Visited a university robotics team that enters the children's-size class of a humanoid soccer league. They want a self-contained humanoid soccer robot that walks, turns, sidesteps and kicks, and gets up unaided from its front or back. They need three this year, the first early enough to train with before the season.

- **Height:** 600 mm at most, standing straight (league rule).
- **Mass:** 2.9 kg ready to play; they carry it and it falls often.
- **Pitch:** indoor carpet, dry. It falls from standing in every direction, several times a match, with cameras and computer on board.
- **Walking:** 0.2 m/s or better.
- **Supply:** 14.8 V nominal, to suit their chargers. 0.4 h of play at the 32 W average they budget. The battery must change at the touchline without tools.
- **Computer:** their software runs on a pocket computer, 122 x 72 x 15.2 mm and 170 g. It has a dock connector in the lower edge and a 42.8 x 3.3 mm card slot in the upper edge. The screen must stay usable.
- **Cameras:** one is a card camera that sits in that slot. The other is the computer's own small module, moved out on a lead. They must look forward and backward from head height.
- **Repair:** students do it between matches with small hand tools. A blown fuse mustn't mean taking a limb apart.
- **Price:** about EUR 14,000 each, drives included. There is no separate tooling budget, and a repeat order isn't promised.

We'd build it as we build our other small-batch machines. We have our own CNC milling and turning, sheet work, welding and assembly. Regular suppliers do castings, mouldings, printed plastics, composites, rubber, springs, gears, surface treatment and circuit boards.

**Design reasoning**

**What it has to lift, including itself**

I start with mass, because every joint carries it. Turning, sidestepping and kicking ask for six joints in each leg. An arm that pushes off the floor needs three, and I give the trunk two, yaw and pitch. That makes 20 joints.

Motors with our own reducers and drivers would mean developing small gearboxes for three robots, which the price forbids. I take closed bus servos: DX-117 for legs and trunk (66 g, 3.63 N m stall at 16 V) and DX-113 for the arms (58 g, 1 N m). I allow a fifth of stall torque for continuous work.

My estimate for the whole robot is 3.34 kg, so 32.8 N. On one leg, the trunk and arms (about 1.7 kg) hang 49 mm from the hip roll axis and the other leg (0.8 kg) hangs 114 mm from it. That is 1.7 x 9.81 x 0.049 + 0.8 x 9.81 x 0.114 = 1.7 N m. Over half of each stride the heating equivalent is 1.7 / √2 = 1.2 N m. One servo is good for 0.73 continuously, two for 1.45. So hip roll gets a pair, back to back. Hip pitch gets one too: holding a straight leg out level takes 0.5 x 9.81 x 0.17 = 0.8 N m, again more than one servo bears for long. That brings the count to 24 servos.

The other axes have one servo each:

- **Knee:** its axis lies 17.5 mm behind the hip's. A one-legged crouch at 90 degrees then puts it 76 mm off the line from hip to ankle, 2.5 N m against 3.63 x 14.8 / 16 = 3.4. Walking with it bent 30 degrees puts it 17 mm off, 0.56 N m against 0.73.
- **Ankle pitch:** standing on the toe pad's edge, 77 mm ahead, takes 2.5 N m. **Ankle roll**, at 35 mm, takes 1.1.
- **Hip yaw:** the sole slips at about 0.8 x 32.8 x 0.055 = 1.4 N m, so the carpet limits it.
- **Trunk pitch:** chest and arms, 1.1 kg at about 100 mm, take 1.0 N m when bent 75 degrees forward, which must stay brief. Trunk yaw only accelerates them.
- **Shoulder pitch and roll:** a 0.19 kg arm would take 0.18 N m if it all hung at the elbow, 98 mm out, against 0.2 continuous; both its servos lie nearer. The elbow lifts only a light blade.

Two straight arms, 244 mm from shoulder to tip, push with 2 x 1 / 0.244 = 8 N, a quarter of the weight. The robot can't press itself up. It has to bend its trunk and draw its legs under, which is why trunk pitch runs from 30 degrees back to 75 forward.

**Fitting a hip into 600 mm**

A yaw joint above the hip would be the obvious order. With its servo, bearing and hub it stands 44 mm tall, and all of that would add to the height. I put it below, in the top of the thigh, where there is length to spare before the knee. The order becomes roll, pitch, yaw.

In the hip cage the inner pitch servo hangs down and the roll pair stands above it in the same tube. The outer pitch servo stands up outside. The axes then add up from the floor: 39 to ankle roll, 22 to ankle pitch, 122 to the knee, 125 to hip pitch, 47 to hip roll and 52 to trunk pitch. Another 191 reaches the top of the head guards, 598 mm in all.

**A skeleton from tube**

The price and the mass settle the frame together. A thigh milled from solid would start as 57 x 57 x 89 mm, 0.78 kg of aluminium. The same length of tube with 1.5 mm walls starts at 80 g. Folded sheet is cheap too, but its bends would set how well the two sides of a joint line up. With tube I drill and ream both cheeks while the section is whole, then mill the lattice and free the cheeks. All frames are 6061-T6 in stock inch sections, tumbled and anodised black. Raw tube walls vary, so the 13 horns whose place depends on them each get a shim, nominally 0.3 mm, chosen to the measured gap.

Knee, ankle, trunk pitch and shoulder roll have the servo horn on one cheek and a flanged bearing on a shoulder pin in the other. Hip yaw, trunk yaw and shoulder pitch can be held from one side only. There a thin ring bearing round a turned hub takes the tilt, 30 x 37 x 4 at hips and trunk and 20 x 27 x 4 at the shoulders. Clamp and collar hold it both ways, so pull doesn't hang on the servo shaft.

The trunk has no roll joint, so a sideways fall goes straight through the pitch axis. I reckon with up to 200 N at the shoulder, 88 mm above the axis, with the idler about 34 mm from the servo's output bearing: 200 x 88 / 34 = 520 N. The 4 x 8 x 3 bearing used at the knee is rated for about 140 N static. Here I fit 8 x 16 x 4, at about 590, and make the fork's cheeks 2.7 mm thick.

**What touches the carpet**

The foot plate is routed phenolic laminate, 150 x 78 x 2.5 mm. With all the weight on the toe pad's edge, 56 mm beyond the fork, it sees 32.8 x 56 / 81 = 23 MPa, against about 100 at which laminate breaks in bending. Foam pads at toe and heel grip the floor. Forearms and head guards are laser-cut 7075-T6, 2.66 mm thick, because they meet the floor first. The guards rise 13 mm above the highest lens.

For the shells, moulds at even EUR 6,000 would add 2,000 to each robot. I have them printed in PA12 powder, with foam behind the large faces. The arm sleeves are ABS sheet, rolled hot.

The computer stands upright in the chest, its screen behind a window in the back shell. It sits on its dock plug in a printed cradle, held by a foam collar below and a screwed cap above. The card camera looks back and the module looks forward.

**Current, leads and the touchline**

Four 910 mAh cells in series would hold 14.8 x 0.91 = 13.5 Wh, or 0.42 h at 32 W, but only when new and run right down. To spare a fifth for age and cut-off, each cell must hold 32 x 0.4 / 14.8 / 0.8 = 1.08 Ah. I take 1,100 mAh cells, which are 7 mm thick where the smaller ones are 5.8, and weigh 20 g more in all. The hip cover's lower screw stands close under the pocket, so the pocket grows to the rear, and the cover's face and the switch lie 2.4 mm farther back. If every drive stalls, the pack gives 18 x 1.2 + 2.7 + 0.7 = 25 A, so I buy 30 C cells, good for 33. One lead chained down a leg would put 8 x 1.2 = 9.6 A through 3 A plugs. Instead, nine fused feeds serve two DX-117 each, at 2.4 A. The arms run from a 12 V converter in the chest. At the controller board their feed has a two-pin plug and the logic feed a five-pin one, so the two can't be swapped. In the limbs, leads run mostly inside the lattices, with a loop at each joint that they cross.

The pack slides into a closed pocket in the hip cover and a strap shuts it in. Three screws free the cover, and all twelve fuses are then to pull out of their holders. These aren't in the model yet: the power board's sockets leave them a strip 14 mm wide and the board's top 16 mm, which the pack's leads share, and their fit has to be laid out.

Each leg is built from the foot up. Servos are centred and screwed into their frames before their leads go in. Ankle, shank and thigh slide over one another. The filled hip cage goes into its fork and is shimmed. Pelvis and chest are joined, then the legs, arms and covers go on. A leg comes off again at its two hip roll horns, once shield and hip cover are off and its four leads are unplugged from the power board.

**Check against the brief**

- Height: met, 598 mm standing straight, with only 2 mm to spare. The tolerances of tubes, shims and foam pads have still to be summed against that.
- Mass: missed. I estimate 3.34 kg, 15 % over; the servos alone are 1.54 kg. Reaching 2.9 would take about a quarter out of everything else, so I ask the team: can they play at 3.34 kg?
- Supply voltage: met, 4 x 3.7 = 14.8 V nominal. But a full pack gives 4 x 4.2 = 16.8 V, and the DX-117 is rated to 16. Before release its maker must allow that, or the packs be charged to 4.0 V a cell, which costs more play time than there is to spare, so the cells would have to grow.
- Play time: not shown yet, to be tested in play. The pack holds 14.8 x 1.1 = 16.3 Wh. With a fifth spared for age and cut-off, that gives 16.3 x 0.8 / 32 = 0.41 h. The fifth is my guess, so an aged pack must be run down at 32 W; if it falls short, the cells must grow.
- Walking at 0.2 m/s: to be tested, above all the temperature of the hip roll servos. Turning, sidestepping and kicking have their axes, but are untested too.
- Getting up: to be tested; the arms are weak for it. First the motion has to be worked out joint by joint, from front and back; if it overloads the arms, they need stronger servos.
- Falls: to be tested. I estimate that the waist fork begins to yield at about 225 N at the shoulder, where a fall brings 160 to 200. The trunk pitch servo's output bearing takes the same 520 N as the idler, and I have yet to get its rating from the maker.
- Computer and cameras: met; the chest's opening of 73.2 x 18.2 mm takes the computer, and the cameras look forward and backward from the head, 573 mm up.
- Usable screen: missed in part. The chest's top edge hides a strip about 11 mm high of the 73 mm screen; the rest is open to the rear. Can the team's software leave that strip blank? Notching the edge would weaken the frame between the shoulders.
- Battery change without tools: met, strap and plug open by hand.
- Fuses without dismantling a limb: their board sits in the pelvis, behind three screws; open until the holders are laid out.
- Other repairs between matches: to be tested. Frames and servos are screwed, but bearings and standoffs are pressed in.
- Price: not costed. Stock tube, bought servos and the absence of moulds serve it, but parts and hours must be priced before release.
- Three this year, the first before the season: not shown; delivery times and shop hours have to be planned.

I accept some limits. A leg rolled inward meets the pelvis shield early, at 65 degrees forward when rolled in by 8, so software must limit the two axes together. A leg rolled out past 18 degrees needs the arm swung clear first. There are no brakes, so the robot folds when the power goes, and can pinch a hand at the switch or the pack. So each robot comes with a carrying strap of 20 mm webbing. A snap hook at each end closes round the 12.5 mm top bar of a head guard, and the robot hangs with its legs straight while the other hand switches it off. It is then laid on its front to change the pack. The strap comes off for play, so the model below is drawn without it.

design.py (build123d, millimetres) builds the pieces and their assembly, and ends with product, the parts list, where each made piece names the folder of its shop programs. Its other words: bodies: what moves as one, the first standing still; joins: how the copies of a body hold; joints: a tree, each at 0 in the pose drawn; flexible: thin and springy; cables: drawn only; order: each copy with the way it comes from, and how far; show: about six seconds of the product at work; yearly: how many are made in a year; spec: the ratings, loads, sizes and flows of such a product; drives: what moves each axis; tools: tool points with their payload; balances: it walks, flies, swims or balances. Part 1 of 4:

FILE: design.py
import functools
import math
from collections import defaultdict, namedtuple

from build123d import *


INCH = 25.4
LEFT, RIGHT = 1, -1  # x points to the robot's left, y to its back
SIDES = {LEFT: "left", RIGHT: "right"}

SPLAY, HIP_PITCH, HIP_YAW, KNEE = 1.5, 4, 3, 16
TRUNK_YAW, TRUNK_PITCH = 4, -5
SHOULDER_PITCH, SHOULDER_ROLL, ELBOW = -1, 0, 8

# ---- Travel of the axes, in degrees from the straight stance
TRAVEL = {"hip roll": (-15, 45), "hip pitch": (-30, 110), "hip yaw": (-45, 45), "knee": (0, 130),
          "ankle pitch": (-60, 60), "ankle roll": (-30, 30), "trunk yaw": (-45, 45), "trunk pitch": (-30, 75),
          "shoulder pitch": (-140, 140), "shoulder roll": (0, 120), "elbow": (0, 140)}
# A hip that is plumb or rolled outward swings all the way. Rolled inward by 2, 5, 8, 10 or 15 degrees it comes to the pelvis shield
# at 105, 80, 65, 50 or 30 degrees forward, and the controller limits the two axes together.
# A leg rolled outward past 18 degrees comes to a hanging arm, which is first swung out by 20

# ---- Skeleton
ROLL_X, ROLL_RISE = 49, 47  # hip roll axis: from the middle, and over the hip pitch axis
HALF_STEP = 15.5  # from a pitch axis back to the middle of the tube in which pitch and roll servos lie side by side
FORK_DROP = 45.5  # hip pitch axis to the yaw face
THIGH, SHANK, ANKLE_DROP = 125, 122, 22
KNEE_IN_THIGH, KNEE_IN_SHANK = 17.5, 14  # knee axis behind the middle of each tube
FOOT_DROP = 29  # ankle roll axis to the foot plate
PELVIS_TOP, WAIST_Y, WAIST_RISE = 13, 3, 52  # deck, trunk yaw axis and trunk pitch axis, from the middle of the hip roll axes
WAIST_LEAN = 17  # the trunk pitch axis lies so far in front of the yaw axis, and the chest clears the pelvis in a bow
CHEST_TOP, CHEST_HALF = 121, 78  # from the foot of the trunk's V, and from its middle
SHOULDER_X, SHOULDER_Z, UPPER_ARM, FOREARM = 116, 103, 98, 146

# ---- Dynamixel DX servo: z is the output, y points to the near end, z = 0 is the case's face under the horn
SERVO, NOSE, TAIL = 30.8, 12, 34
HORN_D, HORN_H, HORN_T, HORN_PCD = 22, 3.15, 5, 16
PILOT_D, PILOT_DEPTH, PILOT_PLAY = 8, 2, 0.05
LUG_X, LUG_NEAR, LUG_FAR, LUG_DEPTH = 12.5, -7, -31, 6  # the lugs' captive nuts are drawn as tapped holes
LUGS = [(x, y) for y in (LUG_NEAR, LUG_FAR) for x in (-LUG_X, LUG_X)]
COVER_T, WAIST_W = 8.4, 25  # gear and rear cover; width of the body between them
MOTOR_D, MOTOR_L, MOTOR_Y, MOTOR_Z = 17, 20, -25.4, -29
SOCKET_Y, SOCKET_Z, SEAM = -19, -26.6, 0.3
IDLER_DEPTH = 8  # M3 in the rear cover, in line with the output
HORN_ROOM = HORN_D / 2 + 0.5  # radius of the notch that a horn passes

# ---- Plugs and their upright sockets
Plug = namedtuple("Plug", "series pins pitch length width")
SPOX, PH = "Molex SPOX", "JST PH"
PLUGS = {"Servo": Plug(SPOX, 4, 2.5, 12.4, 4.9),
         "Logic": Plug(SPOX, 5, 2.5, 14.9, 4.9), "Feed": Plug(SPOX, 2, 2.5, 7.4, 4.9),  # the controller board's two inlets
         "Tilt": Plug(PH, 6, 2, 13.9, 4.5), "Link": Plug(PH, 4, 2, 9.9, 4.5), "Switch": Plug(PH, 2, 2, 5.9, 4.5)}
PLUG_HEAD, PLUG_NOSE, SOCKET_H, SOCKET_WALL = 2.4, 4.4, 5.9, 0.8

# ---- Tube frames
WALL, THIN_WALL, PELVIS_WALL, CAGE_WALL, HIP_BASE, WAIST_BASE = 1.9, 1.5, 1.6, 3, 2.7, 3.5
WAIST_CHEEK, WAIST_CAGE_SIDE = 2.7, 4.6  # the cheeks of the waist fork take a sideways fall; the waist cage's sides take screws in their ends
SHIM_T = 0.3  # on each horn whose place raw tube walls set; it is left out, or picked up to 0.76, to fill the gap as measured
SKIM = 0.05  # faced off each side of a cage that slides into a raw tube
STRUT, POST = 3, 3.6  # width of a lattice bar and of a corner post's flanges
SHANK_RIB, SHANK_RIB_TAPER = 0.8, 12  # the flanges of the shank's rear posts run on as low ribs, between which the ankle carrier swings
CORNER_R, BREAK_THROUGH = 1.7, 0.2  # left by the cutter; its run past the wall
HUB_R, IDLER_HUB_R = 12, 7.5
WAIST_HUB_R = 11.5  # round the trunk pitch idler
PAST = 12  # an open cut runs so far past the stock
M2_CLEAR, M2_SINK, M25_CLEAR, M25_SINK, M3_CLEAR, M3_SINK = 2.2, 4.5, 2.7, 5.6, 3.2, 6.7
CLINCH_D, CLINCH_SHANK, STANDOFF_L, TAPPING_PILOT = 4.2, 0.9, 5, 1.7

# ---- Bearings and turned pieces
Bearing = namedtuple("Bearing", "bore outside width flange_d flange_t inner_d outer_d")
IDLER = Bearing(4, 8, 3, 9.2, 0.6, 5.2, 6.6)  # MF84ZZ
WAIST_IDLER = Bearing(8, 16, 4, 18, 1, 10.4, 13.6)  # F688; with the trunk pitch horn it takes a sideways fall
RING = Bearing(20, 27, 4, 28.5, 0.8, 22.2, 24.8)  # F6704ZZ
YAW_RING = Bearing(30, 37, 4, 39, 1, 32.2, 34.8)  # F6706ZZ
CAP_T, CAP_SPIGOT, KEY_HOLE_D = 1.5, 3.4, 3.5
HUB_H, HUB_SPIGOT = 6.7, 1.5
KNEE_PILOT_DEPTH = 2.4  # in the knee spacer; the cap's spigot stays off its floor, though the thigh's wall is thin
# A ring bearing is held both ways: its inner ring between the hub's flange and a collar, its outer ring by a screwed clamp over its own flange
Mount = namedtuple("Mount", "ring shoulder_d clamp_d clamp_pcd")
RING_MOUNT, YAW_MOUNT = Mount(RING, 23, 39, 33), Mount(YAW_RING, 33, 50, 44)
COLLAR_NIP = 0.2  # the collar stands so far proud of the hub, so the hub's screws clamp even a ring that is 0.12 under width
CLAMP_TOP, CLAMP_NIP, CLAMP_PLAY, CLAMP_RELIEF = 2.2, 0.1, 0.2, 0.6
PIN_HEAD_D, PIN_HEAD_T, PIN_LAND, PIN_PLAY = 7.9, 1.6, 0.3, 0.02
PIN_THREAD, PIN_HOLE = 6.8, 4.1  # the frame's wall bears the pin beside the servo
WAIST_PIN_HEAD_D, WAIST_PIN_HOLE = 14, 8.1  # the head covers the waist bearing's balls
SHORT_PIN_THREAD = 4.8  # the pins of knee, ankle and foot are tightened onto steel standoffs in the frame
PIN_RELIEF_D, PIN_RELIEF, PIN_SLOT, PIN_SLOT_DEPTH = 2.3, 0.8, 1.2, 0.8
LEAD_IN, TIGHT = 0.3, 0.01
CHEEK_BORE = IDLER.outside - TIGHT  # one reamer cuts a fork's bearing seat and horn pilot in line
RING_SEAT, YAW_SEAT, WAIST_SEAT = RING.outside - TIGHT, YAW_RING.outside - TIGHT, WAIST_IDLER.outside - TIGHT

# x, y and z are finished sizes; the lower and the upper wall across the axis "faced" lose "facing" of their thickness
Tube = namedtuple("Tube", "axis x y z wall faced facing", defaults=("", (0, 0)))


def span(size, middle=0):
    return middle - size / 2, middle + size / 2


SLIM, FORK_W, BLOCK, WIDE = 1.375 * INCH, 1.625 * INCH, 2.625 * INCH, 2.875 * INCH
SHANK_W, THIGH_W, CAGE_W = 1.75 * INCH, 2.25 * INCH, 1.5 * INCH
CAGE_BOTTOM = -SERVO - CAGE_WALL
CAGE_TOP = CAGE_BOTTOM + FORK_W
HUB_TOP = HORN_H + SHIM_T + HUB_H
THIGH_TOP = -FORK_DROP - HUB_TOP + CAGE_TOP
WAIST_DROP = WAIST_RISE - (PELVIS_TOP - PELVIS_WALL - CAGE_TOP + HUB_TOP)
SHOULDER_DROP = SHOULDER_X - (CHEST_HALF - CAGE_TOP + HUB_TOP)
HIP_STEP = (SERVO + WALL) / 2  # the leg's middle lies in the hip cage's outer wall
DECK, DECK_FLANGE = 38, 4.5  # the pelvis frame's top runs out to the roll servos, and on past them as a flange on each wall
WAIST_CAGE_FACING = 1.75 * INCH - (CAGE_TOP + SERVO + WAIST_CAGE_SIDE)
WAIST_CAGE_FRONT, WAIST_CAGE_REAR, WAIST_ARM_H = PELVIS_WALL - WIDE / 2 - WAIST_Y, NOSE + 1, 8  # from the trunk yaw axis
CHEST_FLOOR = CHEST_TOP - 3.5 * INCH
SPINE_Z = CHEST_FLOOR - SLIM / 2
HIP_FORK_W, HIP_FORK_HALF, HIP_FORK_REAR = 3 * INCH - 2 * (HIP_BASE - WALL), 15.5, 26
WAIST_FORK_W = FORK_W + 2 * (WAIST_CHEEK - WALL)
HIP_THROAT, HIP_THROAT_R = (3, -32.5), 7  # the inner cheek bends back round the pelvis shield

FOOT_FORK = Tube("Y", span(WIDE), span(32), (-FOOT_DROP, -FOOT_DROP + 1.75 * INCH), WALL)
HIP_FORK = Tube("Y", span(HIP_FORK_W), (-HIP_FORK_HALF, HIP_FORK_REAR), (-FORK_DROP, -FORK_DROP + 2.5 * INCH), HIP_BASE, "X", (HIP_BASE - WALL,) * 2)
WAIST_FORK = Tube("Y", span(WAIST_FORK_W), (-HUB_R - 1, 2 * WAIST_LEAN), (-WAIST_DROP, -WAIST_DROP + 2.125 * INCH), WAIST_BASE,
                  "X", (WAIST_BASE - WAIST_CHEEK,) * 2)
SHOULDER_FORK = Tube("Y", span(FORK_W), span(44), (-SHOULDER_DROP, -SHOULDER_DROP + 2 * INCH), WALL)
ANKLE_TUBE = Tube("Z", span(SLIM), span(BLOCK, HALF_STEP), (-35, 13), WALL)
SHANK_TUBE = Tube("Z", span(SHANK_W), span(SHANK_W), (-SHANK - 13, 17), WALL)
THIGH_TUBE = Tube("Z", span(THIGH_W), span(THIGH_W), (-THIGH - 12, THIGH_TOP), THIN_WALL)
YAW_CAGE = Tube("X", span(45), span(2.125 * INCH - 2 * SKIM), (CAGE_BOTTOM, CAGE_TOP), CAGE_WALL, "Y", (SKIM, SKIM))
SERVO_CAGE = Tube("Y", span(CAGE_W - 2 * SKIM), (-35, 15.7), (CAGE_BOTTOM, CAGE_TOP), CAGE_WALL, "X", (SKIM, SKIM))  # its end stays 0.8 under the chest's roof
WAIST_CAGE = Tube("Y", span(FORK_W), (math.floor(WAIST_CAGE_FRONT) - 1, 31.2), (CAGE_TOP + 2 * WAIST_CAGE_FACING - 1.75 * INCH, CAGE_TOP), WAIST_CAGE_SIDE,
                  "Z", (WAIST_CAGE_FACING,) * 2)
HIP_TUBE = Tube("Z", span(SLIM, -HIP_STEP), span(BLOCK, HALF_STEP), (-35, 44), WALL)
PELVIS_TUBE = Tube("X", span(124), span(WIDE), (PELVIS_TOP - 3.25 * INCH, PELVIS_TOP), PELVIS_WALL)
SPINE_TUBE = Tube("Y", span(SLIM), (-7, 56), span(SLIM), WALL)
CHEST_TUBE = Tube("X", span(2 * CHEST_HALF), span(FORK_W), (CHEST_FLOOR, CHEST_TOP), THIN_WALL)
ARM_TUBE = Tube("Z", span(SLIM), span(SLIM), (3 - UPPER_ARM, 6), WALL)

ANKLE_IN = (SHANK_W - FORK_W) / 2  # the ankle block sits against the shank's inner cheek
KNEE_SPACER_H = THIGH_W / 2 - THIN_WALL - (SHANK_W / 2 - WALL) - HORN_H
ANKLE_PIN = SHANK_W / 2 + ANKLE_IN + IDLER.flange_t - (SLIM / 2 - WALL + STANDOFF_L)  # the knee takes the same pin
FORK_PIN = FORK_W / 2 + IDLER.flange_t - (SERVO - SLIM / 2 + WALL)
WAIST_PIN = WAIST_FORK_W / 2 + WAIST_IDLER.flange_t - (SERVO - SLIM / 2 + WALL)
FOOT_PIN = (WIDE - BLOCK) / 2 + IDLER.flange_t

# ---- Screw patterns, in the coordinates of the wall that they pass
FOOT_SCREWS = [(x, y) for x in (-26, 26) for y in (-10, 10)]
THIGH_FRONT_SCREWS = [(x, THIGH_TOP - 6) for x in (-11, 11)]
THIGH_REAR_SCREWS = [(x, THIGH_TOP - 27) for x in (-19, 19)]
PLUG_WAY = (7, 1.7)  # width and depth of the grooves in the yaw cage through which the plugs come out
WAIST_CAGE_X = span(FORK_W - WAIST_CAGE_SIDE)  # the middles of its sides
WAIST_FRONT_SCREWS = [(x, z) for x in WAIST_CAGE_X for z in (4, -30.5)]  # from the trunk yaw servo's face
CAGE_PLATE_SCREWS = [(x, z) for x in WAIST_CAGE_X for z in (-6, -30.5)]
DECK_SCREWS = [(x, 25.5) for x in WAIST_CAGE_X]  # from the trunk yaw axis; their heads lie between the sweeps of waist fork and back shell
CAGE_THREAD, SMALL_CAGE_THREAD = 8, 6  # depths of the waist cage's M2.5 and M2 holes
CAGE_SIDE_SCREWS = [(10, -1), (-31, -26)]
SPINE_SCREWS = [(x, y) for x in span(20) for y in span(27)]
SHELL_TOP_SCREWS = [(x, -15.5) for x in span(69)]
CAP_SCREWS = [(x, 0) for x in span(82)]
HOOK_X, HOOK_W, HOOK_SILL, HOOK_LIFT = 30, 6, 37, 2.5  # each shell drops onto two hooks
CRADLE_SCREWS = [(x, 41) for x in span(36)]
TONGUE_SCREW, TONGUE_W = (0, -63), 12
SHIELD_SCREWS = [(x, 0) for x in span(2 * ROLL_X + HORN_PCD)]
COVER_SCREWS = [(x, 6) for x in span(50)]
POWER_SCREWS = [(0, -1), (0, -31.5)]
SLEEVE_POST_Z, SLEEVE_POST_SCREW_Y, SLEEVE_SCREW_TURN = (-36, -88), 6, 25  # the sleeve's screws stand so many degrees to each side of its seam

# ---- Feet, forearms and head guards
SHEET, BLADE_T = 2.5, 2.66  # foot plates; forearms and guard hoops
FOOT_W, FOOT_TOE, FOOT_HEEL, FOOT_R = 78, -97, 53, 6
PAD_L, PAD_T, PAD_TAPER = 50, 7.5, 30
LIP_L, LIP_H, LIP_T, LIP_FLANGE = 16, 13, 2, 9
FOREARM_ROOT, FOREARM_NECK, LOOP_W, LOOP_L, LOOP_BAND = 20, 11, 21, 33, 4.5
HOOP_X, HOOP_SCREW_Y = 43, 18.5
# Half a hoop, from the top of the chest: corners and their radii. The inner edge steps down where the neck ends
HOOP_OUTSIDE = [(23.5, 0, 0), (23.5, 26, 8), (50, 35, 20), (63, 53, 20), (58, 75, 20), (42, 84.5, 20)]
HOOP_INSIDE = [(34, 72, 11), (45, 67, 11), (48, 55, 11), (39, 44, 11), (31.5, 41, 3), (29, 44.5, 1), (13.5, 33, 8), (13.5, 0, 0)]
HOOP_FOOT, HOOP_FOOT_SCREW_Y = (0.3125 * INCH, 46, 0.3125 * INCH), 14

# ---- Covers
SHELL_T, SHELL_EDGE_R, SHELL_SEAM, RIB_T, TAB_W = 1.2, 8, 0.2, 1.5, 9
V_FOOT, BACK_V_FOOT, V_KNEE = (24, -4), (38, 4), (CHEST_HALF, 78)  # half width and height of the trunk's slanted sides
CHEST_CREST, CHEST_R, CHEST_NOTCH_Z = 50, 125, 17
BACK_CREST, BACK_R, SCREEN_WINDOW = 42, 200, (58, 42, 110)
BACK_NOTCH_Z = 9  # clears the pelvis when the trunk leans back
SHOULDER_GAP_Z, WAIST_GAP, NOTCH_W, BOSS_D = 63, 15, 44.5, 7
FOAM_T, CHEST_PAD, BACK_PAD = 5, (38, 48, 116), (4, 52, 96)  # angle and heights
BACK_PAD_TURN = 11
PLATE_T, SHIELD_RIB = 2, (136, 2.5, -9)  # the rib's length, depth and height
SHIELD_CREST, SHIELD_SWEEP, SHIELD_RIDGE_R = 56, 0.16, 60
SHIELD_FACET = ((-56, -3), (-45.5, -70))  # the middle lobe leans back
SHIELD_OUTLINE = [(0, -4), (24, 1), (39, 16), (68, 17), (79, 2), (78, -16), (67, -32), (27, -39), (25, -56), (16, -70)]
SHIELD_SLEEVE, WASHER_T = (4, 9), 0.3  # a steel sleeve in each upper post carries the horn screw's preload
SHIELD_SEAT = WIDE / 2 + CAP_T + SHIELD_SLEEVE[1]
SHIELD_PAD_W, SHIELD_PAD_T = 60, 10
COVER_CREST, COVER_EDGE, COVER_CREASE, HIP_COVER_T, COVER_SEAT = 57.9, 56.9, 57.1, 1.5, 53.2  # two lobes meet in a crease
COVER_OUTLINE = [(0, 15), (66, 15), (76, -63), (0, -73)]
DISH_W, DISH_FLOOR_W, DISH_Y, DISH_Z = 30, 19, 51.6, -12  # the rocker lies in a dish, its raised end 1.3 under the cover's face
SLEEVE_R, SLEEVE_T, SLEEVE_Z, SLEEVE_SEAM, SLEEVE_FLAP = 31, 0.8, (-117, 10), 2, 4
SLEEVE_BAY, SLEEVE_BAY_Z, SLEEVE_SLIT, SLEEVE_SLIT_Z = 46, -26, (-55, -43), -52  # angles from outward
LINER_T, LINER_Z, LINER_BAY, LINER_GAP = 7.5, (-117, -28), (-58, 50), 76
SLEEVE_POST_W, SLEEVE_POST_FOOT, SLEEVE_POST_TURN, INSERT = 7, 2.2, 34, (3, 4)  # hole and length of an M2 insert

# ---- Computer, cameras, boards and supply
PC_W, PC_T, PC_H, PC_Z = 72, 15.2, 122, 37.5
PC_R, PC_MIRROR, CAMERA_PLUG, CAMERA_PLUG_AT = 6, (26, 128, 7), (7, 6, 4), (-27, 125)
DOCK, DOCK_TONGUE = (22, 10), (16, 3, 5)  # the 22-pin connector in the computer's lower edge
CAP_PLAY, CAP_BAND, CAP_RAIL, CAP_FOOT, CATCH = 0.2, 6, 3, (12, 2), (6, 1.2, 0.6)  # a catch's width, thickness and barb
CARD_W, CARD_T, CARD_IN, CARD_BODY_T, CARD_H = 42.8, 3.3, 30, 9, 10  # CompactFlash type I
CAMERA_Z, BARREL_D, BARREL_X, REAR_LENS_X, REAR_LENS_D, LENS_SEAT = 181, 17, (-38, 6), 17, 16, 4.25
REAR_THREAD, REAR_THREAD_L, SENSOR_DEPTH = 12, 6, 11  # M12 x 0.5 lens mount
FRONT_CAMERA, FRONT_CAMERA_EARS, MODULE, MODULE_T, EAR_T, LENS_THREAD = (-3, -15), 8.5, 12, 6, 1.2, 9
CRADLE_WALL, CRADLE_PLAY, COLLAR_Z, COLLAR_T, COLLAR_W, COLLAR_SQUEEZE = 1.5, 0.3, 45, 6, 5, 1.5
BOARD_T, BOARD_R, SPACER_H = 1.6, 2, 3
BOARD, BOARD_Z, BOARD_HOLES = (80, 68), 78, (63, 57)
# A board's sockets: kind of plug, place from the board's middle, and turn
BOARD_SOCKETS = {"logic": ("Logic", (-20, -13), 0), "arms": ("Feed", (-5, -13), 0), "left arm": ("Servo", (16, 29.5), 0), "right arm": ("Servo", (-16, 29.5), 0),
                 "tilt": ("Tilt", (19, -29.5), 0), "computer": ("Link", (4, -29.5), 0)}
TILT_BOARD, TILT_Y, TILT_HOLES, TILT_SOCKETS = (46, 17), 30, 24, {"controller": ("Tilt", (19, 0), 90)}
POWER_BOARD, POWER_Z, POWER_PLAY, OUTLET_X, OUTLET_TOP, OUTLET_PITCH = (40, 53), -24, 0.6, 13.3, 7.4, 6.2
PACK_PADS, PACK_PITCH, PACK_HOLE_D = (10, 20), 6, 2.15
LEG_FEEDS = ("roll", "pitch", "yaw", "knee")
OUTLETS = {"logic": (RIGHT, 0), "arms": (RIGHT, 1), "trunk": (LEFT, 1), **{f"{side} {feed}": (s, row) for s, side in SIDES.items() for row, feed in enumerate(LEG_FEEDS, 2)}}
POWER_SOCKETS = {"switch": ("Switch", (-OUTLET_X, OUTLET_TOP), 0), **{name: ("Servo", (-s * OUTLET_X, OUTLET_TOP - row * OUTLET_PITCH), 90 + 90 * s) for name, (s, row) in OUTLETS.items()}}
TIE_W, TIE_T, TIE_HEAD, TIE_BAR, TIE_HOLE_D, BOARD_TIE, DECK_TIE = 2.5, 1, (5, 4.7, 3.6), 5, 3, (-12.5, -29.5), (26, -21)
CELL, PACK_X, PACK_Z, PACK_PAD_T, POCKET_PLAY = (62, 7, 34), 3, -51, 1.5, 0.3  # the cells lie two by two in a pocket of the hip cover
STRAP_W, STRAP_T, STRAP_BAR = 10, 0.5, 2.5
GUARD, PACK_SOCKET, PACK_PLUG_L, PACK_PLUG_DEPTH = (50, 11, 3), (7.5, 13, 14), 9, 8
SOCKET_GRIP, KEEPER_PLAY, LEDGE_T = (2.6, 1.2, 10.5), 0.3, 2.5  # width and depth of the T socket's grip grooves, and how far they lie under its mouth
FLAT_LEAD_T, SUPPLY_D = 1.4, 2.8

# ---- Rocker switch
ROCKER_SWITCH_L = 21  # rim length, in front of the panel
ROCKER_SWITCH_W = 15  # rim width
ROCKER_SWITCH_RIM = 2  # rim thickness
ROCKER_SWITCH_CUT_L = 19.2  # cut-out length
ROCKER_SWITCH_CUT_W = 13  # cut-out width
ROCKER_SWITCH_PANEL_MIN = 0.8  # thinnest panel
ROCKER_SWITCH_PANEL_MAX = 2.5  # thickest panel
ROCKER_SWITCH_DEPTH = 12.5  # body depth behind the panel's front, without the tabs
ROCKER_SWITCH_TILT = 10  # tilt of the rocker to either side
ROCKER_SWITCH_TAB_W = 4.8  # width of the push-on tabs
ROCKER_SWITCH_TAB_L = 7.5  # length of the tabs
ROCKER_SWITCH_TABS = [[0, 0], [7, 0]]  # tabs' places, x and y

BOTTOM, TOP = (Align.CENTER, Align.CENTER, Align.MIN), (Align.CENTER, Align.CENTER, Align.MAX)
X, Y, Z = Vector(1, 0, 0), Vector(0, 1, 0), Vector(0, 0, 1)
FLIP = Rot(180, 0, 0)


# ======================================================================== places in a piece
def seat(at, axis, nose):
    """A frame at a point, its z along axis and its y along nose."""
    return Location(Plane(at, x_dir=nose.cross(axis), z_dir=axis))


def on_wall(tube, side, u, v):
    """A frame on a wall's outer face, z outward. u and v are the two other axes, in the order x, y, z."""
    k, out = "XYZ".index(side[1]), side[0] == "+"
    at = [u, v]
    at.insert(k, tube[1 + k][out])
    return Location(Plane(at, z_dir=(X, Y, Z)[k] * (1 if out else -1)))


def horn_circle(at):
    """The four screws of a horn; the first lies toward y."""
    return [at * Rot(0, 0, 90 * k) * Pos(0, HORN_PCD / 2) for k in range(4)]


def lugs(servo):
    """Where the lug screws enter the wall that a servo's horn face lies on."""
    return [servo * Pos(x, y, WALL) for x, y in LUGS]


def rear_lugs(pattern, wall=CAGE_WALL):
    """The same, for a wall behind the servo."""
    return [Pos(x, y, -SERVO - wall) * FLIP for x, y in pattern]


def outer_hip_lugs(s):
    return [hip_servos(s)[1] * p for p in rear_lugs(LUGS, WALL)]


def inside_wall(tube, side, u, v):
    """A frame on a wall's inner face, z inward."""
    return on_wall(tube, side, u, v) * Pos(0, 0, -wall_of(tube, side)) * FLIP


def wall_of(tube, side):
    return tube.wall - tube.facing[side[0] == "+"] * (side[1] == tube.faced)


def ankle_servos(s):
    """Pitch and roll, from the pitch axis."""
    return seat((-s * (SLIM / 2 - WALL), 0, 0), -s * X, Z), seat((0, ANKLE_TUBE.y[1] - WALL, -ANKLE_DROP), Y, -Z)


def knee_servo(s):
    return seat((-s * (SHANK_W / 2 - WALL), KNEE_IN_SHANK, 0), -s * X, Y)


def hip_servos(s):
    """Inner pitch, outer pitch, front roll and rear roll, from the pitch axis."""
    across, along = HIP_STEP + SLIM / 2 - WALL, BLOCK / 2 - WALL
    return (seat((-s * across, 0, 0), -s * X, Z), seat((s * across, 0, 0), s * X, -Z),
            *(seat((-s * HIP_STEP, HALF_STEP + end * along, ROLL_RISE), end * Y, Z) for end in (-1, 1)))


def arm_servos(s):
    """Shoulder roll and elbow, from the roll axis."""
    face = SLIM / 2 - WALL
    return seat((0, face, 0), Y, Z), seat((s * face, 0, -UPPER_ARM), s * X, -Z)


def shoulder_servo(s):
    return seat((s * (CHEST_HALF - CAGE_TOP), 0, SHOULDER_Z), s * X, Z)


def on_shoulder_cage(s, point):
    """Where a hole in the side of a shoulder's cage lies in the chest frame's wall."""
    return s * (CHEST_HALF - CAGE_TOP + point[1]), SHOULDER_Z + point[0]


def clamp_screws(mount, height):
    return [Rot(0, 0, 45 + 90 * k) * Pos(mount.clamp_pcd / 2, 0, height) for k in range(4)]


def sleeve_screws(s, z, radius=SLEEVE_R):
    """Where the two screws of a post pass the sleeve, z outward."""
    ways = [(-s * X).rotate(Axis.Z, turn) for turn in span(2 * SLEEVE_SCREW_TURN)]
    return [seat(out * radius + Z * z, out, Z) for out in ways]


YAW_SERVO = seat((0, 0, THIGH_TOP - CAGE_TOP), Z, -Y)
TRUNK_YAW_Z = PELVIS_TOP - PELVIS_WALL - CAGE_TOP
TRUNK_YAW_SERVO = seat((0, WAIST_Y, TRUNK_YAW_Z), Z, Y)
WAIST_FRONT_SEATS = [seat((x, WAIST_CAGE_FRONT, z), -Y, Z) for x, z in WAIST_FRONT_SCREWS]
WAIST_CLAMP_TURN = Rot(0, 0, -12)  # two of the clamp's screws so stand in the waist cage's sides, and two in its roof
WAIST_CLAMP_SEATS = [WAIST_CLAMP_TURN * at for at in clamp_screws(YAW_MOUNT, CAGE_TOP)]
WAIST_DECK_SEATS = [Pos(*p, CAGE_TOP) for p in DECK_SCREWS]
CAGE_PLATE_AT = seat((0, WAIST_CAGE_REAR, 0), Y, Z)
CAGE_PLATE_SEATS = [CAGE_PLATE_AT * Pos(*p) for p in CAGE_PLATE_SCREWS]
PLATE_POSTS = [(x, z - TRUNK_YAW_Z) for x, z in POWER_SCREWS]
TRUNK_PITCH_SERVO = seat((SLIM / 2 - WALL, 0, 0), X, -Y)
SPINE = Pos(0, -WAIST_LEAN, SPINE_Z)
SPINE_SEATS = [inside_wall(SPINE_TUBE, "+Z", x, y + WAIST_LEAN) for x, y in SPINE_SCREWS]
TAB_SCREWS = [(x, end * y) for end in (1, -1) for x, y in SHELL_TOP_SCREWS]
BOARD_SCREWS = [(x, z) for x in span(BOARD_HOLES[0]) for z in span(BOARD_HOLES[1], BOARD_Z)]
TILT_SCREWS = [(x, TILT_Y + WAIST_LEAN) for x in span(TILT_HOLES)]
TIE_HOLES = [(x, BOARD_TIE[1]) for x in span(TIE_BAR + TIE_T, BOARD_TIE[0])]
CHEST_NUTS = {"-Z": SPINE_SCREWS, "+Z": TAB_SCREWS + CAP_SCREWS, "-Y": BOARD_SCREWS}
PELVIS_NUTS = {"-Y": [TONGUE_SCREW], "+Y": [TONGUE_SCREW] + COVER_SCREWS}
HOOP_FOOT_X = HOOP_X + BLADE_T / 2 + HOOP_FOOT[0] / 2
# The undersides of the boards; the tilt board lies level, its x toward the robot's left and its y toward the back
CONTROLLER_AT = seat((0, -FORK_W / 2 - SPACER_H, BOARD_Z), -Y, Z)
TILT_AT = Pos(0, TILT_Y, CHEST_FLOOR - WALL + STANDOFF_L)
POWER_AT = seat((0, WAIST_Y + WAIST_CAGE_REAR + STANDOFF_L, POWER_Z), Y, Z)
PACK_HOLES = [(PACK_PADS[0], v) for v in span(PACK_PITCH, PACK_PADS[1])]
PACK_L, PACK_T = 2 * CELL[0], 2 * CELL[1]
PACK_Y = WIDE / 2 + HIP_COVER_T + PACK_PAD_T + CELL[1]
PACK_ENDS, PACK_HEIGHTS = span(PACK_L + 2 * PACK_PAD_T, PACK_X), (PACK_Z - PACK_PAD_T - GUARD[2], PACK_Z + CELL[2] + PACK_PAD_T)
PACK_MOUTH = Pos(PACK_ENDS[0] - PACK_SOCKET[0] / 2, PACK_Y, PACK_HEIGHTS[1])
POCKET_Z = (PACK_HEIGHTS[0] - HIP_COVER_T, PACK_HEIGHTS[1] + POCKET_PLAY + HIP_COVER_T)
STRAP_X = (PACK_ENDS[1] + STRAP_T, PACK_ENDS[1] + STRAP_T + 1 + STRAP_BAR)
PC_TOP = PC_Z + PC_H


# ======================================================================== features
def rect(u0, u1, v0, v1):
    return [(u0, v0), (u1, v0), (u1, v1), (u0, v1)]


def flipped(points):
    return [(-u, v) for u, v in points]


def outline(points, mode=Mode.ADD):
    """A polygon whose corners may be given either way round."""
    area = sum(a[0] * b[1] - a[1] * b[0] for a, b in zip(points, points[1:] + points[:1]))
    return Polygon(*(points if area > 0 else points[::-1]), align=None, mode=mode)


def gable(hub, radius, left, right):
    """A cheek's outline from two base corners up to where it touches the hub's circle."""
    def touch(corner, turn):
        du, dv = corner[0] - hub[0], corner[1] - hub[1]
        angle = math.atan2(dv, du) + turn * math.acos(radius / math.hypot(du, dv))
        return hub[0] + radius * math.cos(angle), hub[1] + radius * math.sin(angle)
    return [left, right, touch(right, 1), touch(left, -1)]


def block(x, y, z, mode=Mode.ADD):
    with Locations((sum(x) / 2, sum(y) / 2, sum(z) / 2)):
        Box(abs(x[1] - x[0]), abs(y[1] - y[0]), abs(z[1] - z[0]), mode=mode)


def stock(tube):
    """The sawn and faced length of tube."""
    block(tube.x, tube.y, tube.z)
    block(*(size if name == tube.axis else (size[0] + wall_of(tube, "-" + name), size[1] - wall_of(tube, "+" + name)) for name, size in zip("XYZ", tube[1:4])), Mode.SUBTRACT)


def mill_wall(tube, side, cells=(), cuts=(), bays=(), hubs=(), keep=()):
    """Opens one wall. cells: lattice bays, by the middle lines of their bars; cuts: outlines as they are;
    bays: circles that go; hubs and keep: circles and outlines that stay. Inside corners keep the cutter's radius."""
    windows = []
    for corners in cells:
        with BuildSketch() as window:
            outline(corners)
            offset(amount=-STRUT / 2, kind=Kind.INTERSECTION)
        windows.append(window.sketch)
    with BuildSketch() as sharp:
        if windows:
            add(windows)
        for corners in cuts:
            outline(corners)
        for u, v, radius in bays:
            with Locations((u, v)):
                Circle(radius)
        for u, v, radius in hubs:
            with Locations((u, v)):
                Circle(radius, mode=Mode.SUBTRACT)
        for corners in keep:
            outline(corners, Mode.SUBTRACT)
    with BuildSketch() as opening:
        add(sharp.sketch)
        corners = [v for face in opening.faces() for v in tight_corners(face)]
        if corners:
            fillet(corners, CORNER_R)
    wall = on_wall(tube, side, 0, 0)
    plane = Location({"X": Plane.YZ, "Y": Plane.XZ, "Z": Plane.XY}[side[1]])
    extrude(Pos(wall.position) * plane * opening.sketch, wall_of(tube, side) + BREAK_THROUGH, dir=-Plane(wall).z_dir, mode=Mode.SUBTRACT)


def tight_corners(face):
    """The corners of an opening that a round cutter can't enter."""
    ends = [(e @ end, (e % end) * (1 - 2 * end)) for e in face.edges() for end in (0, 1)]
    for vertex in face.vertices():
        at = Vector(vertex)
        a, b = [heading for start, heading in ends if (start - at).length < 1e-5]
        if a.dot(b) > -0.99 and face.is_inside(at + (a + b).normalized() * 0.05):
            yield vertex


def drill(places, diameter, depth, sink=None):
    with Locations(*places):
        if sink:
            CounterSinkHole(diameter / 2, sink / 2, depth, 90)
        else:
            Hole(diameter / 2, depth)


def drill_wall(tube, side, points, diameter, sink=None):
    drill([on_wall(tube, side, *p) for p in points], diameter, wall_of(tube, side), sink)


def horn_holes(at, depth):
    """Pilot bore and screw circle of a Dynamixel horn."""
    drill([at], CHEEK_BORE, depth)
    drill(horn_circle(at), M2_CLEAR, depth)


def square_on(tube, side, u, v):
    """As on_wall, with y upright on the side walls."""
    wall = on_wall(tube, side, u, v)
    return seat(wall.position, Plane(wall).z_dir, Y if side[1] == "Z" else Z)


def notch(u, v, du, dv):
    """The way of a horn into a wall, open to the outside along (du, dv): a cut and its round end."""
    r, far = HORN_ROOM, 3 * HORN_ROOM
    return [(u + dv * r, v - du * r), (u + dv * r + du * far, v - du * r + dv * far), (u - dv * r + du * far, v + du * r + dv * far), (u - dv * r, v + du * r)], (u, v, r)


def turned(profile):
    """Revolves (radius, z) points about z."""
    with BuildSketch(Plane.XZ) as section:
        outline(profile)
    revolve(section.sketch, Axis.Z)


def sector(radii, heights, angles, mode=Mode.ADD):
    """Part of a hollow cylinder about z."""
    with BuildSketch(Plane.XZ.rotated((0, 0, angles[0]))) as section:
        outline(rect(*radii, *heights))
    revolve(section.sketch, Axis.Z, angles[1] - angles[0], mode=mode)


def other_hand(shape):
    with BuildPart() as part:
        add(shape)
        mirror(about=Plane.YZ, mode=Mode.REPLACE)
    return part.part


# ======================================================================== forks: the joint's axis is x, the base lies below
def opened(tube):
    """A length of tube with its upper wall gone."""
    stock(tube)
    mill_wall(tube, "+Z", cuts=[rect(tube.x[0] - PAST, tube.x[1] + PAST, tube.y[0] - PAST, tube.y[1] + PAST)])


def cheek(tube, side, radius, half, shoulder, lean=0, flare=0, bore=CHEEK_BORE):
    """Tapers a wall to a hub; the middle of its foot, which is 2 x half wide, lies lean behind the axis. A leaning cheek has no window; flare spreads the foot toward the base."""
    base, front, rear = tube.z[0], tube.y[0] - PAST, tube.y[1] + PAST
    foot = rect(lean - half, lean + half, base - 2 * PAST, base + shoulder)
    skirt = [(half + flare, base - 2 * PAST), (half + flare, base + 2.5), (half - flare / 2, base + 2.5 * flare)]
    mill_wall(tube, side, cuts=[rect(front, rear, base - PAST, tube.z[1] + PAST)], hubs=[(0, 0, radius)],
              keep=[foot, gable((0, 0), radius, foot[3], foot[2])] + [skirt + flipped(skirt)[::-1]] * bool(flare))
    low, high, sill = base + tube.wall + STRUT, -radius + (0 if radius == HUB_R else 1), half + flare / 3 - POST - 0.6
    if high - low > 2 * STRUT and not lean:
        mill_wall(tube, side, cuts=[[(-sill, low), (sill, low), (radius - POST + 0.6, high), (POST - radius - 0.6, high)]])
    if radius == HUB_R:
        horn_holes(square_on(tube, side, 0, 0), wall_of(tube, side))
    else:
        drill_wall(tube, side, [(0, 0)], bore)


def fork(tube, shoulder, lean=0, flare=0, idler_hub=IDLER_HUB_R, idler_seat=CHEEK_BORE):
    """One cheek takes the idler bearing, the other the horn."""
    opened(tube)
    for side, radius in (("-X", idler_hub), ("+X", HUB_R)):
        cheek(tube, side, radius, tube.y[1] - lean - flare, shoulder, lean, flare, idler_seat)


def make_foot_fork():
    t = FOOT_FORK
    with BuildPart() as part:
        fork(t, 7)
        u, v = FOOT_SCREWS[-1][0] - 4, t.y[1] - STRUT
        mill_wall(t, "-Z", cells=[[(-u, -v), (u, -v), (0, 0)], [(-u, v), (u, v), (0, 0)], [(-u, -v), (-u, v), (0, 0)], [(u, -v), (u, v), (0, 0)]])
        drill_wall(t, "-Z", FOOT_SCREWS, M25_CLEAR)
    return part.part


@functools.cache
def make_hip_fork_left():
    """Its base stays thick and whole: it leads the torque of both hip pairs into the yaw hub."""
    t = HIP_FORK
    sill, front, rear, chin = t.z[0] + HIP_BASE + BREAK_THROUGH, t.y[0] - PAST, t.y[1] + PAST, -9
    inner, out = t.x[0] + WALL + POST, t.x[1] + PAST
    brow, jaw = (tuple(Vector(HIP_THROAT) + Vector(HIP_THROAT_R, 0).rotate(Axis.Z, angle))[:2] for angle in (42, -75))
    with BuildPart() as part:
        opened(t)
        cheek(t, "+X", HUB_R, HIP_FORK_HALF, 7)
        with BuildSketch(mode=Mode.PRIVATE) as hook:
            Circle(HUB_R)
            outline(gable((0, 0), HUB_R, brow, (t.y[1], brow[1])))
            outline([brow, jaw, (chin, sill), (t.y[1], sill), (t.y[1], brow[1])])
            with Locations(HIP_THROAT):
                Circle(HIP_THROAT_R, mode=Mode.SUBTRACT)
        with BuildSketch(Plane.YZ.offset(t.x[0])):
            outline(rect(front, rear, sill, t.z[1] + PAST))
            add(hook.sketch, mode=Mode.SUBTRACT)
        extrude(amount=WALL + BREAK_THROUGH, mode=Mode.SUBTRACT)
        mill_wall(t, "-Z", cuts=[[(inner, t.y[1]), (0, HIP_FORK_HALF), (out, HIP_FORK_HALF), (out, rear), (inner, rear)],
                                 [(t.x[0], chin), (-out, chin), (-out, front), (-HUB_R, front), (-HUB_R, t.y[0])]])
        horn_holes(square_on(t, "-X", 0, 0), WALL)
        horn_holes(square_on(t, "-Z", 0, 0), HIP_BASE)
    return part.part


def make_hip_fork_right():
    return other_hand(make_hip_fork_left())


def make_waist_fork():
    """The trunk has no roll joint, so a sideways fall bends the cheeks and loads the idler"""
    t = WAIST_FORK
    with BuildPart() as part:
        fork(t, 5, WAIST_LEAN, idler_hub=WAIST_HUB_R, idler_seat=WAIST_SEAT)
        mill_wall(t, "-Z", cuts=[rect(t.x[0] - PAST, t.x[1] + PAST, t.y[0] - PAST, 2 * WAIST_LEAN - t.y[1])])
        horn_holes(square_on(t, "-Z", 0, WAIST_LEAN), WAIST_BASE)
    return part.part


def make_shoulder_fork():
    t = SHOULDER_FORK
    with BuildPart() as part:
        fork(t, 8, flare=7)
        mill_wall(t, "-Z", cuts=[rect(*span(FORK_W - 2 * POST - 2), end * (HUB_R + 1), end * (t.y[1] - STRUT)) for end in (-1, 1)])
        horn_holes(square_on(t, "-Z", 0, 0), WALL)
    return part.part


# ======================================================================== leg frames, drawn for the left leg
@functools.cache
def make_ankle_carrier_left():
    t = ANKLE_TUBE
    pitch, roll = ankle_servos(LEFT)
    top, bottom, mid = t.z[1] - STRUT / 2, t.z[0] + STRUT / 2, sum(t.z) / 2
    front, bar, rear = t.y[0] + POST - STRUT / 2, HALF_STEP + 0.5, t.y[1] - POST + STRUT / 2
    k_brace = [[(bar, top), (rear, top), (rear, mid)], [(bar, top), (rear, mid), (bar, bottom)], [(bar, bottom), (rear, mid), (rear, bottom)]]
    with BuildPart() as part:
        stock(t)
        way_in, end = notch(0, 0, 0, 1)
        mill_wall(t, "-X", cells=k_brace, cuts=[way_in, rect(-8.5, 8.5, bottom + 2, -15)], bays=[end])
        mill_wall(t, "+X", cells=k_brace + [[(front, bottom), (bar, bottom), (0, -3)], [(front, top), (front, bottom), (-2, -3), (-2, top)], [(bar, top), (bar, bottom), (2, -3), (2, top)]],
                  hubs=[(0, 0, 5.5)])
        plug = rect(7, 14.5, SOCKET_Y - 8, SOCKET_Y + 8)
        mill_wall(t, "-Y", cuts=[plug, flipped(plug), [(-13, top - 2), (13, top - 2), (0, -9)]])
        way_in, end = notch(0, -ANKLE_DROP, 0, -1)
        mill_wall(t, "+Y", cuts=[way_in, rect(-8.5, 8.5, -7, top - 2)], bays=[end])
        drill(lugs(pitch) + lugs(roll), M2_CLEAR, WALL, M2_SINK)
        drill_wall(t, "+X", [(0, 0)], CLINCH_D)
        drill_wall(t, "-Y", [(0, -ANKLE_DROP)], CLINCH_D)
    return part.part


def make_ankle_carrier_right():
    return other_hand(make_ankle_carrier_left())

@functools.cache
def make_shank_left():
    t = SHANK_TUBE
    e, inner, out = SHANK_W / 2 - POST + STRUT / 2, SHANK_W / 2 - WALL, SHANK_W / 2 + PAST
    top, end = t.z[1] - STRUT / 2, t.z[0] - PAST
    under_servo, front_mid, front_low, rear_low = -19, -47, -103, -72
    a, b, c, d, f = (-e, under_servo), (e, under_servo), (-e, -58), (e, -86), (-e, -101)
    m, knee, ankle = (0, (d[1] + f[1]) / 2), (KNEE_IN_SHANK, 0), (0, -SHANK)
    zigzag = [[a, b, c], [b, d, c], [c, d, f], [f, m, ankle, (-e, -SHANK)], [m, d, (e, -SHANK), ankle]]
    below_ankle = rect(-out, out, end, -SHANK - STRUT / 2)
    rib = [(inner - SHANK_RIB, rear_low - STRUT / 2), (inner - SHANK_RIB, d[1]), (inner, d[1] - SHANK_RIB_TAPER), (inner, end)]
    web = [(e, c[1]), (5, -75), d]  # where the rear wall ends, the hip yaw's torque bends the post of the horn's cheek
    with BuildPart() as part:
        stock(t)
        mill_wall(t, "-Y", cells=[[(-e, top), (e, top), (e, front_mid)], [(-e, top), (e, front_mid), (-e, front_mid)],
                                  [(-e, front_mid), (e, front_mid), (-e, front_low)], [(e, front_mid), (e, front_low), (-e, front_low)]],
                  cuts=[rect(-inner, inner, end, front_low - STRUT / 2)])
        mill_wall(t, "+Y", cells=[[a, b, (e, rear_low)], [a, (e, rear_low), (-e, rear_low)]],
                  cuts=[rect(-inner, inner, under_servo + STRUT / 2, t.z[1] + PAST), rib + flipped(rib)[::-1]])
        way_in, bay = notch(*knee, 1, 0)
        mill_wall(t, "-X", cells=zigzag, cuts=[way_in, below_ankle, rect(-e + 2, -1, -8.5, 8.5)], bays=[bay], hubs=[(*ankle, HUB_R)], keep=[web])
        mill_wall(t, "+X", cells=zigzag + [[(-e, top), knee, a], [a, knee, b]],
                  cuts=[below_ankle, [(-e + 2, t.z[1] + PAST), (-e + 2, top + 1), (knee[0] + 1, 1.5), (SHANK_W / 2, under_servo + 3), (out, under_servo + 3), (out, t.z[1] + PAST)]],
                  hubs=[(*ankle, IDLER_HUB_R), (*knee, 5.5)])
        drill(lugs(knee_servo(LEFT)), M2_CLEAR, WALL, M2_SINK)
        horn_holes(square_on(t, "-X", *ankle), WALL)
        drill_wall(t, "+X", [ankle], CHEEK_BORE)
        drill_wall(t, "+X", [knee], CLINCH_D)
    return part.part


def make_shank_right():
    return other_hand(make_shank_left())


@functools.cache
def make_thigh_left():
    t = THIGH_TUBE
    e, out = THIGH_W / 2 - POST + STRUT / 2, THIGH_W / 2 + PAST
    top, bar, low, end = THIGH_TOP - 3.5, -88, -106, t.z[0] - PAST
    cross, knee, web = (0, (top + low) / 2), (KNEE_IN_THIGH, -THIGH), (-6, -114)
    flange, inner, tail = THIGH_W / 2 - POST, THIGH_W / 2 - t.wall, SERVO / 2 + 0.5
    with BuildPart() as part:
        stock(t)
        mill_wall(t, "-Y", cells=[[(-e, top), (e, top), cross], [(-e, low), (e, low), cross], [(-e, top), (-e, low), cross], [(e, top), (e, low), cross]],
                  cuts=[rect(-inner, inner, end, low - STRUT / 2)], hubs=[(*p, 3.5) for p in THIGH_FRONT_SCREWS])
        gusset = [(flange, THIGH_TOP + PAST), (flange, THIGH_TOP - 15), (tail, THIGH_TOP - 25), (tail, bar)]
        mill_wall(t, "+Y", cuts=[gusset + flipped(gusset)[::-1], rect(-inner, inner, end, bar - POST)])
        for side, radius in (("-X", HUB_R - 1), ("+X", IDLER_HUB_R)):
            heel = (e, -THIGH + (0 if side == "-X" else 8))
            under = [(-out, low - STRUT / 2), (-THIGH_W / 2, low - STRUT / 2), (knee[0], knee[1] - 2), (THIGH_W / 2, heel[1] - 2), (out, heel[1] - 2), (out, end), (-out, end)]
            lowest = [(-e, low), (e, bar), heel, knee] if side == "+X" else [(-e, low), (e, bar), web]  # the horn's cheek keeps a web that carries the knee's torque
            mill_wall(t, side, cells=[[(-e, top), (e, top), (e, bar)], [(-e, top), (e, bar), (-e, bar)], [(-e, bar), (e, bar), (-e, low)], lowest],
                      cuts=[under], hubs=[(*knee, radius)])
        horn_holes(square_on(t, "-X", *knee), t.wall)
        drill_wall(t, "+X", [knee], CHEEK_BORE)
        drill_wall(t, "-Y", THIGH_FRONT_SCREWS, M2_CLEAR)
        drill_wall(t, "+Y", THIGH_REAR_SCREWS, M2_CLEAR)
    return part.part


def make_thigh_right():
    return other_hand(make_thigh_left())


def make_yaw_cage():
    """Holds the hip yaw servo and its ring bearing in the top of the thigh; the servo's tail passes the rear wall."""
    t, lift = YAW_CAGE, CAGE_TOP - THIGH_TOP
    tail, ledge = SERVO / 2 + 0.3, t.y[1] + SKIM - CAGE_WALL - STRUT
    with BuildPart() as part:
        stock(t)
        mill_wall(t, "-Y", cuts=[rect(-tail, tail, CAGE_BOTTOM - PAST, CAGE_TOP - CAGE_WALL)])
        mill_wall(t, "+Y", cuts=[rect(-18, 18, -SERVO + STRUT, CAGE_TOP - 10)])
        mill_wall(t, "-Z", cuts=[rect(-17, 17, 7, ledge), rect(-17, 17, -ledge + 1, -12)])
        drill_wall(t, "+Z", [(0, 0)], YAW_SEAT)
        with BuildSketch(Plane.YZ):  # the plugs' way out
            with Locations((t.y[0] + wall_of(t, "-Y"), SOCKET_Z)):
                RectangleRounded(2 * PLUG_WAY[1], PLUG_WAY[0], CORNER_R - 0.1)
        extrude(amount=t.x[1], both=True, mode=Mode.SUBTRACT)
        drill(clamp_screws(YAW_MOUNT, CAGE_TOP), 2, CAGE_WALL)  # M2
        drill(rear_lugs(LUGS[:2]), M2_CLEAR, CAGE_WALL, M2_SINK)
        drill(rear_lugs([(0, 0)]), M3_CLEAR, CAGE_WALL, M3_SINK)
        drill_wall(t, "+Y", [(x, z + lift) for x, z in THIGH_FRONT_SCREWS], 2)  # M2
        drill_wall(t, "-Y", [(x, z + lift) for x, z in THIGH_REAR_SCREWS], 2)  # M2
    return part.part


@functools.cache
def make_hip_cage_left():
    """The inner pitch servo hangs in it and the roll pair stands in it; the outer pitch servo is screwed to its outer wall from within."""
    t = HIP_TUBE
    inner, end, top = span(SLIM - 2 * WALL, -HIP_STEP), t.z[0] - PAST, t.z[1] + PAST
    front, rear, deck, edge, chin, access = t.y[0] - PAST, t.y[1] + PAST, 11, SERVO / 2 + 1, -8, LUG_X + 2.7
    way_in, bay = notch(-HIP_STEP, ROLL_RISE, 0, 1)
    window, post = rect(*span(17, -HIP_STEP), deck + POST, 32), t.y[1] - POST
    slope = [(rear, end), (rear, deck), (t.y[1], deck), (edge, chin)]
    with BuildPart() as part:
        stock(t)
        mill_wall(t, "-Y", bays=[bay], cuts=[way_in, window, rect(*inner, end, deck)])
        mill_wall(t, "+Y", bays=[bay], cuts=[way_in, window, rect(t.x[0] - PAST, t.x[1] + PAST, end, deck)])
        mill_wall(t, "+X", cuts=[slope + [(front, chin), (front, end)], rect(-8.5, 8.5, 11, 27), rect(edge, post, 18, 37)])
        mill_wall(t, "-X", bays=[(0, 0, HORN_ROOM)],
                  cuts=[slope + [(edge, end)], rect(-8.5, 8.5, -31.5, -15), [(-access, top), (-access, 3), (access, 3), (access, 16), (27, 16), (post, 34), (post, top)]])
        pitch, _, *roll = hip_servos(LEFT)
        drill([hole for servo in (pitch, *roll) for hole in lugs(servo)] + outer_hip_lugs(LEFT), M2_CLEAR, WALL, M2_SINK)
    return part.part


def make_hip_cage_right():
    return other_hand(make_hip_cage_left())


# ======================================================================== trunk and arm frames
def make_servo_cage():
    """Holds a shoulder pitch servo, which is loaded from one side, with a ring bearing round its hub"""
    t = SERVO_CAGE
    inner, out, end, under = CAGE_W / 2 - CAGE_WALL, CAGE_W / 2 + PAST, t.y[0] - PAST, CAGE_BOTTOM - PAST
    with BuildPart() as part:
        stock(t)
        mill_wall(t, "+Z", cuts=[rect(-out, out, end, -t.y[1])])
        mill_wall(t, "-Z", cuts=[rect(-inner, inner, LUG_NEAR + 6, t.y[1] + PAST), rect(-8, 8, LUG_FAR, LUG_NEAR)])
        for side in ("-X", "+X"):
            mill_wall(t, side, cuts=[[(-t.y[1], CAGE_TOP + PAST), (-t.y[1], 0), (t.y[0], -20), (end, -20), (end, CAGE_TOP + PAST)],
                                     [(SOCKET_Y - 7.5, under), (SOCKET_Y + 8, under), (SOCKET_Y + 8, CAGE_BOTTOM), (SOCKET_Y + 14, -24), (SOCKET_Y + 14, -3), (SOCKET_Y + 5, -3), (SOCKET_Y - 7.5, -17)],
                                     [(t.y[1], -6), (t.y[1] + PAST, -6), (t.y[1] + PAST, under), (0, under), (0, CAGE_BOTTOM)],
                                     rect(-2, 6, -13, 2)])
            drill_wall(t, side, CAGE_SIDE_SCREWS, 2)  # M2
        drill_wall(t, "+Z", [(0, 0)], RING_SEAT)
        drill(clamp_screws(RING_MOUNT, CAGE_TOP), 2, CAGE_WALL)  # M2
        drill(rear_lugs(LUGS), M2_CLEAR, CAGE_WALL, M2_SINK)
    return part.part


def make_waist_cage():
    """Holds the trunk yaw servo and its ring bearing. It is a closed box from the pelvis frame's front wall to the cage plate, and two arms reach on to the rear wall:
    so it takes the twist between the hips"""
    t, front, rear = WAIST_CAGE, WAIST_CAGE_FRONT, WAIST_CAGE_REAR
    inner, out, under, over, ahead, behind = t.x[1] - t.wall, t.x[1] + PAST, t.z[0] - PAST, t.z[1] + PAST, t.y[0] - PAST, t.y[1] + PAST
    nose, plug = rect(-out, out, ahead, front), rect(*span(PLUGS["Servo"].length + 4, SOCKET_Y), under, SOCKET_Z + 5)
    with BuildPart() as part:
        stock(t)
        mill_wall(t, "+Z", cuts=[nose, rect(-inner, inner, YAW_SEAT / 2 + STRUT, behind), rect(-13, 13, front + STRUT, -YAW_SEAT / 2 - STRUT)])
        mill_wall(t, "-Z", cuts=[nose, rect(-out, out, rear, behind), rect(-9, 9, front + POST, LUG_NEAR - 2), rect(-13, 13, LUG_NEAR + 4, rear - STRUT)])
        for side in ("-X", "+X"):
            mill_wall(t, side, cuts=[rect(ahead, front, under, over), rect(rear, behind, under, CAGE_TOP - WAIST_ARM_H), plug,
                                     [(-35, -0.5), (-35, -18.5), (-13, -18.5), (-27, -0.5)], [(-23, -0.5), (7, -0.5), (-9, -19)], [(10, -8), (10, -28), (-7.5, -28), (-7.5, -22), (4.5, -8)]])
        drill([Pos(0, 0, CAGE_TOP)], YAW_SEAT, t.wall + 0.5)
        drill(WAIST_CLAMP_SEATS + CAGE_PLATE_SEATS, 2, SMALL_CAGE_THREAD)  # M2
        drill(WAIST_DECK_SEATS + WAIST_FRONT_SEATS, 2.5, CAGE_THREAD)  # M2.5
        drill(rear_lugs(LUGS, wall_of(t, "-Z")), M2_CLEAR, wall_of(t, "-Z"), M2_SINK)
    return part.part


def make_cage_plate():
    """Shuts the rear end of the waist cage, and carries the power board"""
    half, top, bottom = FORK_W / 2 + 0.9, CAGE_TOP - WAIST_ARM_H - CORNER_R, WAIST_CAGE.z[0]
    with BuildPart() as part:
        with BuildSketch() as plate:
            outline(rect(-half, half, bottom, top))
            with Locations(*PLATE_POSTS):
                Circle(5.8)
            fillet([v for v in plate.vertices() if abs(v.X) > half - 1], 2)
            with BuildSketch(mode=Mode.SUBTRACT) as windows:
                for s in SIDES:
                    outline([(s * (half - STRUT), -9), (s * (half - STRUT), -27.5), (s * 2, -18)])
                outline([(-15, bottom + POST), (15, bottom + POST), (0, -21)])
                fillet(windows.vertices(), 1.5)
            with Locations(*PLATE_POSTS):
                Circle(CLINCH_D / 2, mode=Mode.SUBTRACT)
        extrude(amount=WALL)
        drill([Pos(*p, WALL) for p in CAGE_PLATE_SCREWS], M2_CLEAR, WALL, M2_SINK)
    return part.part
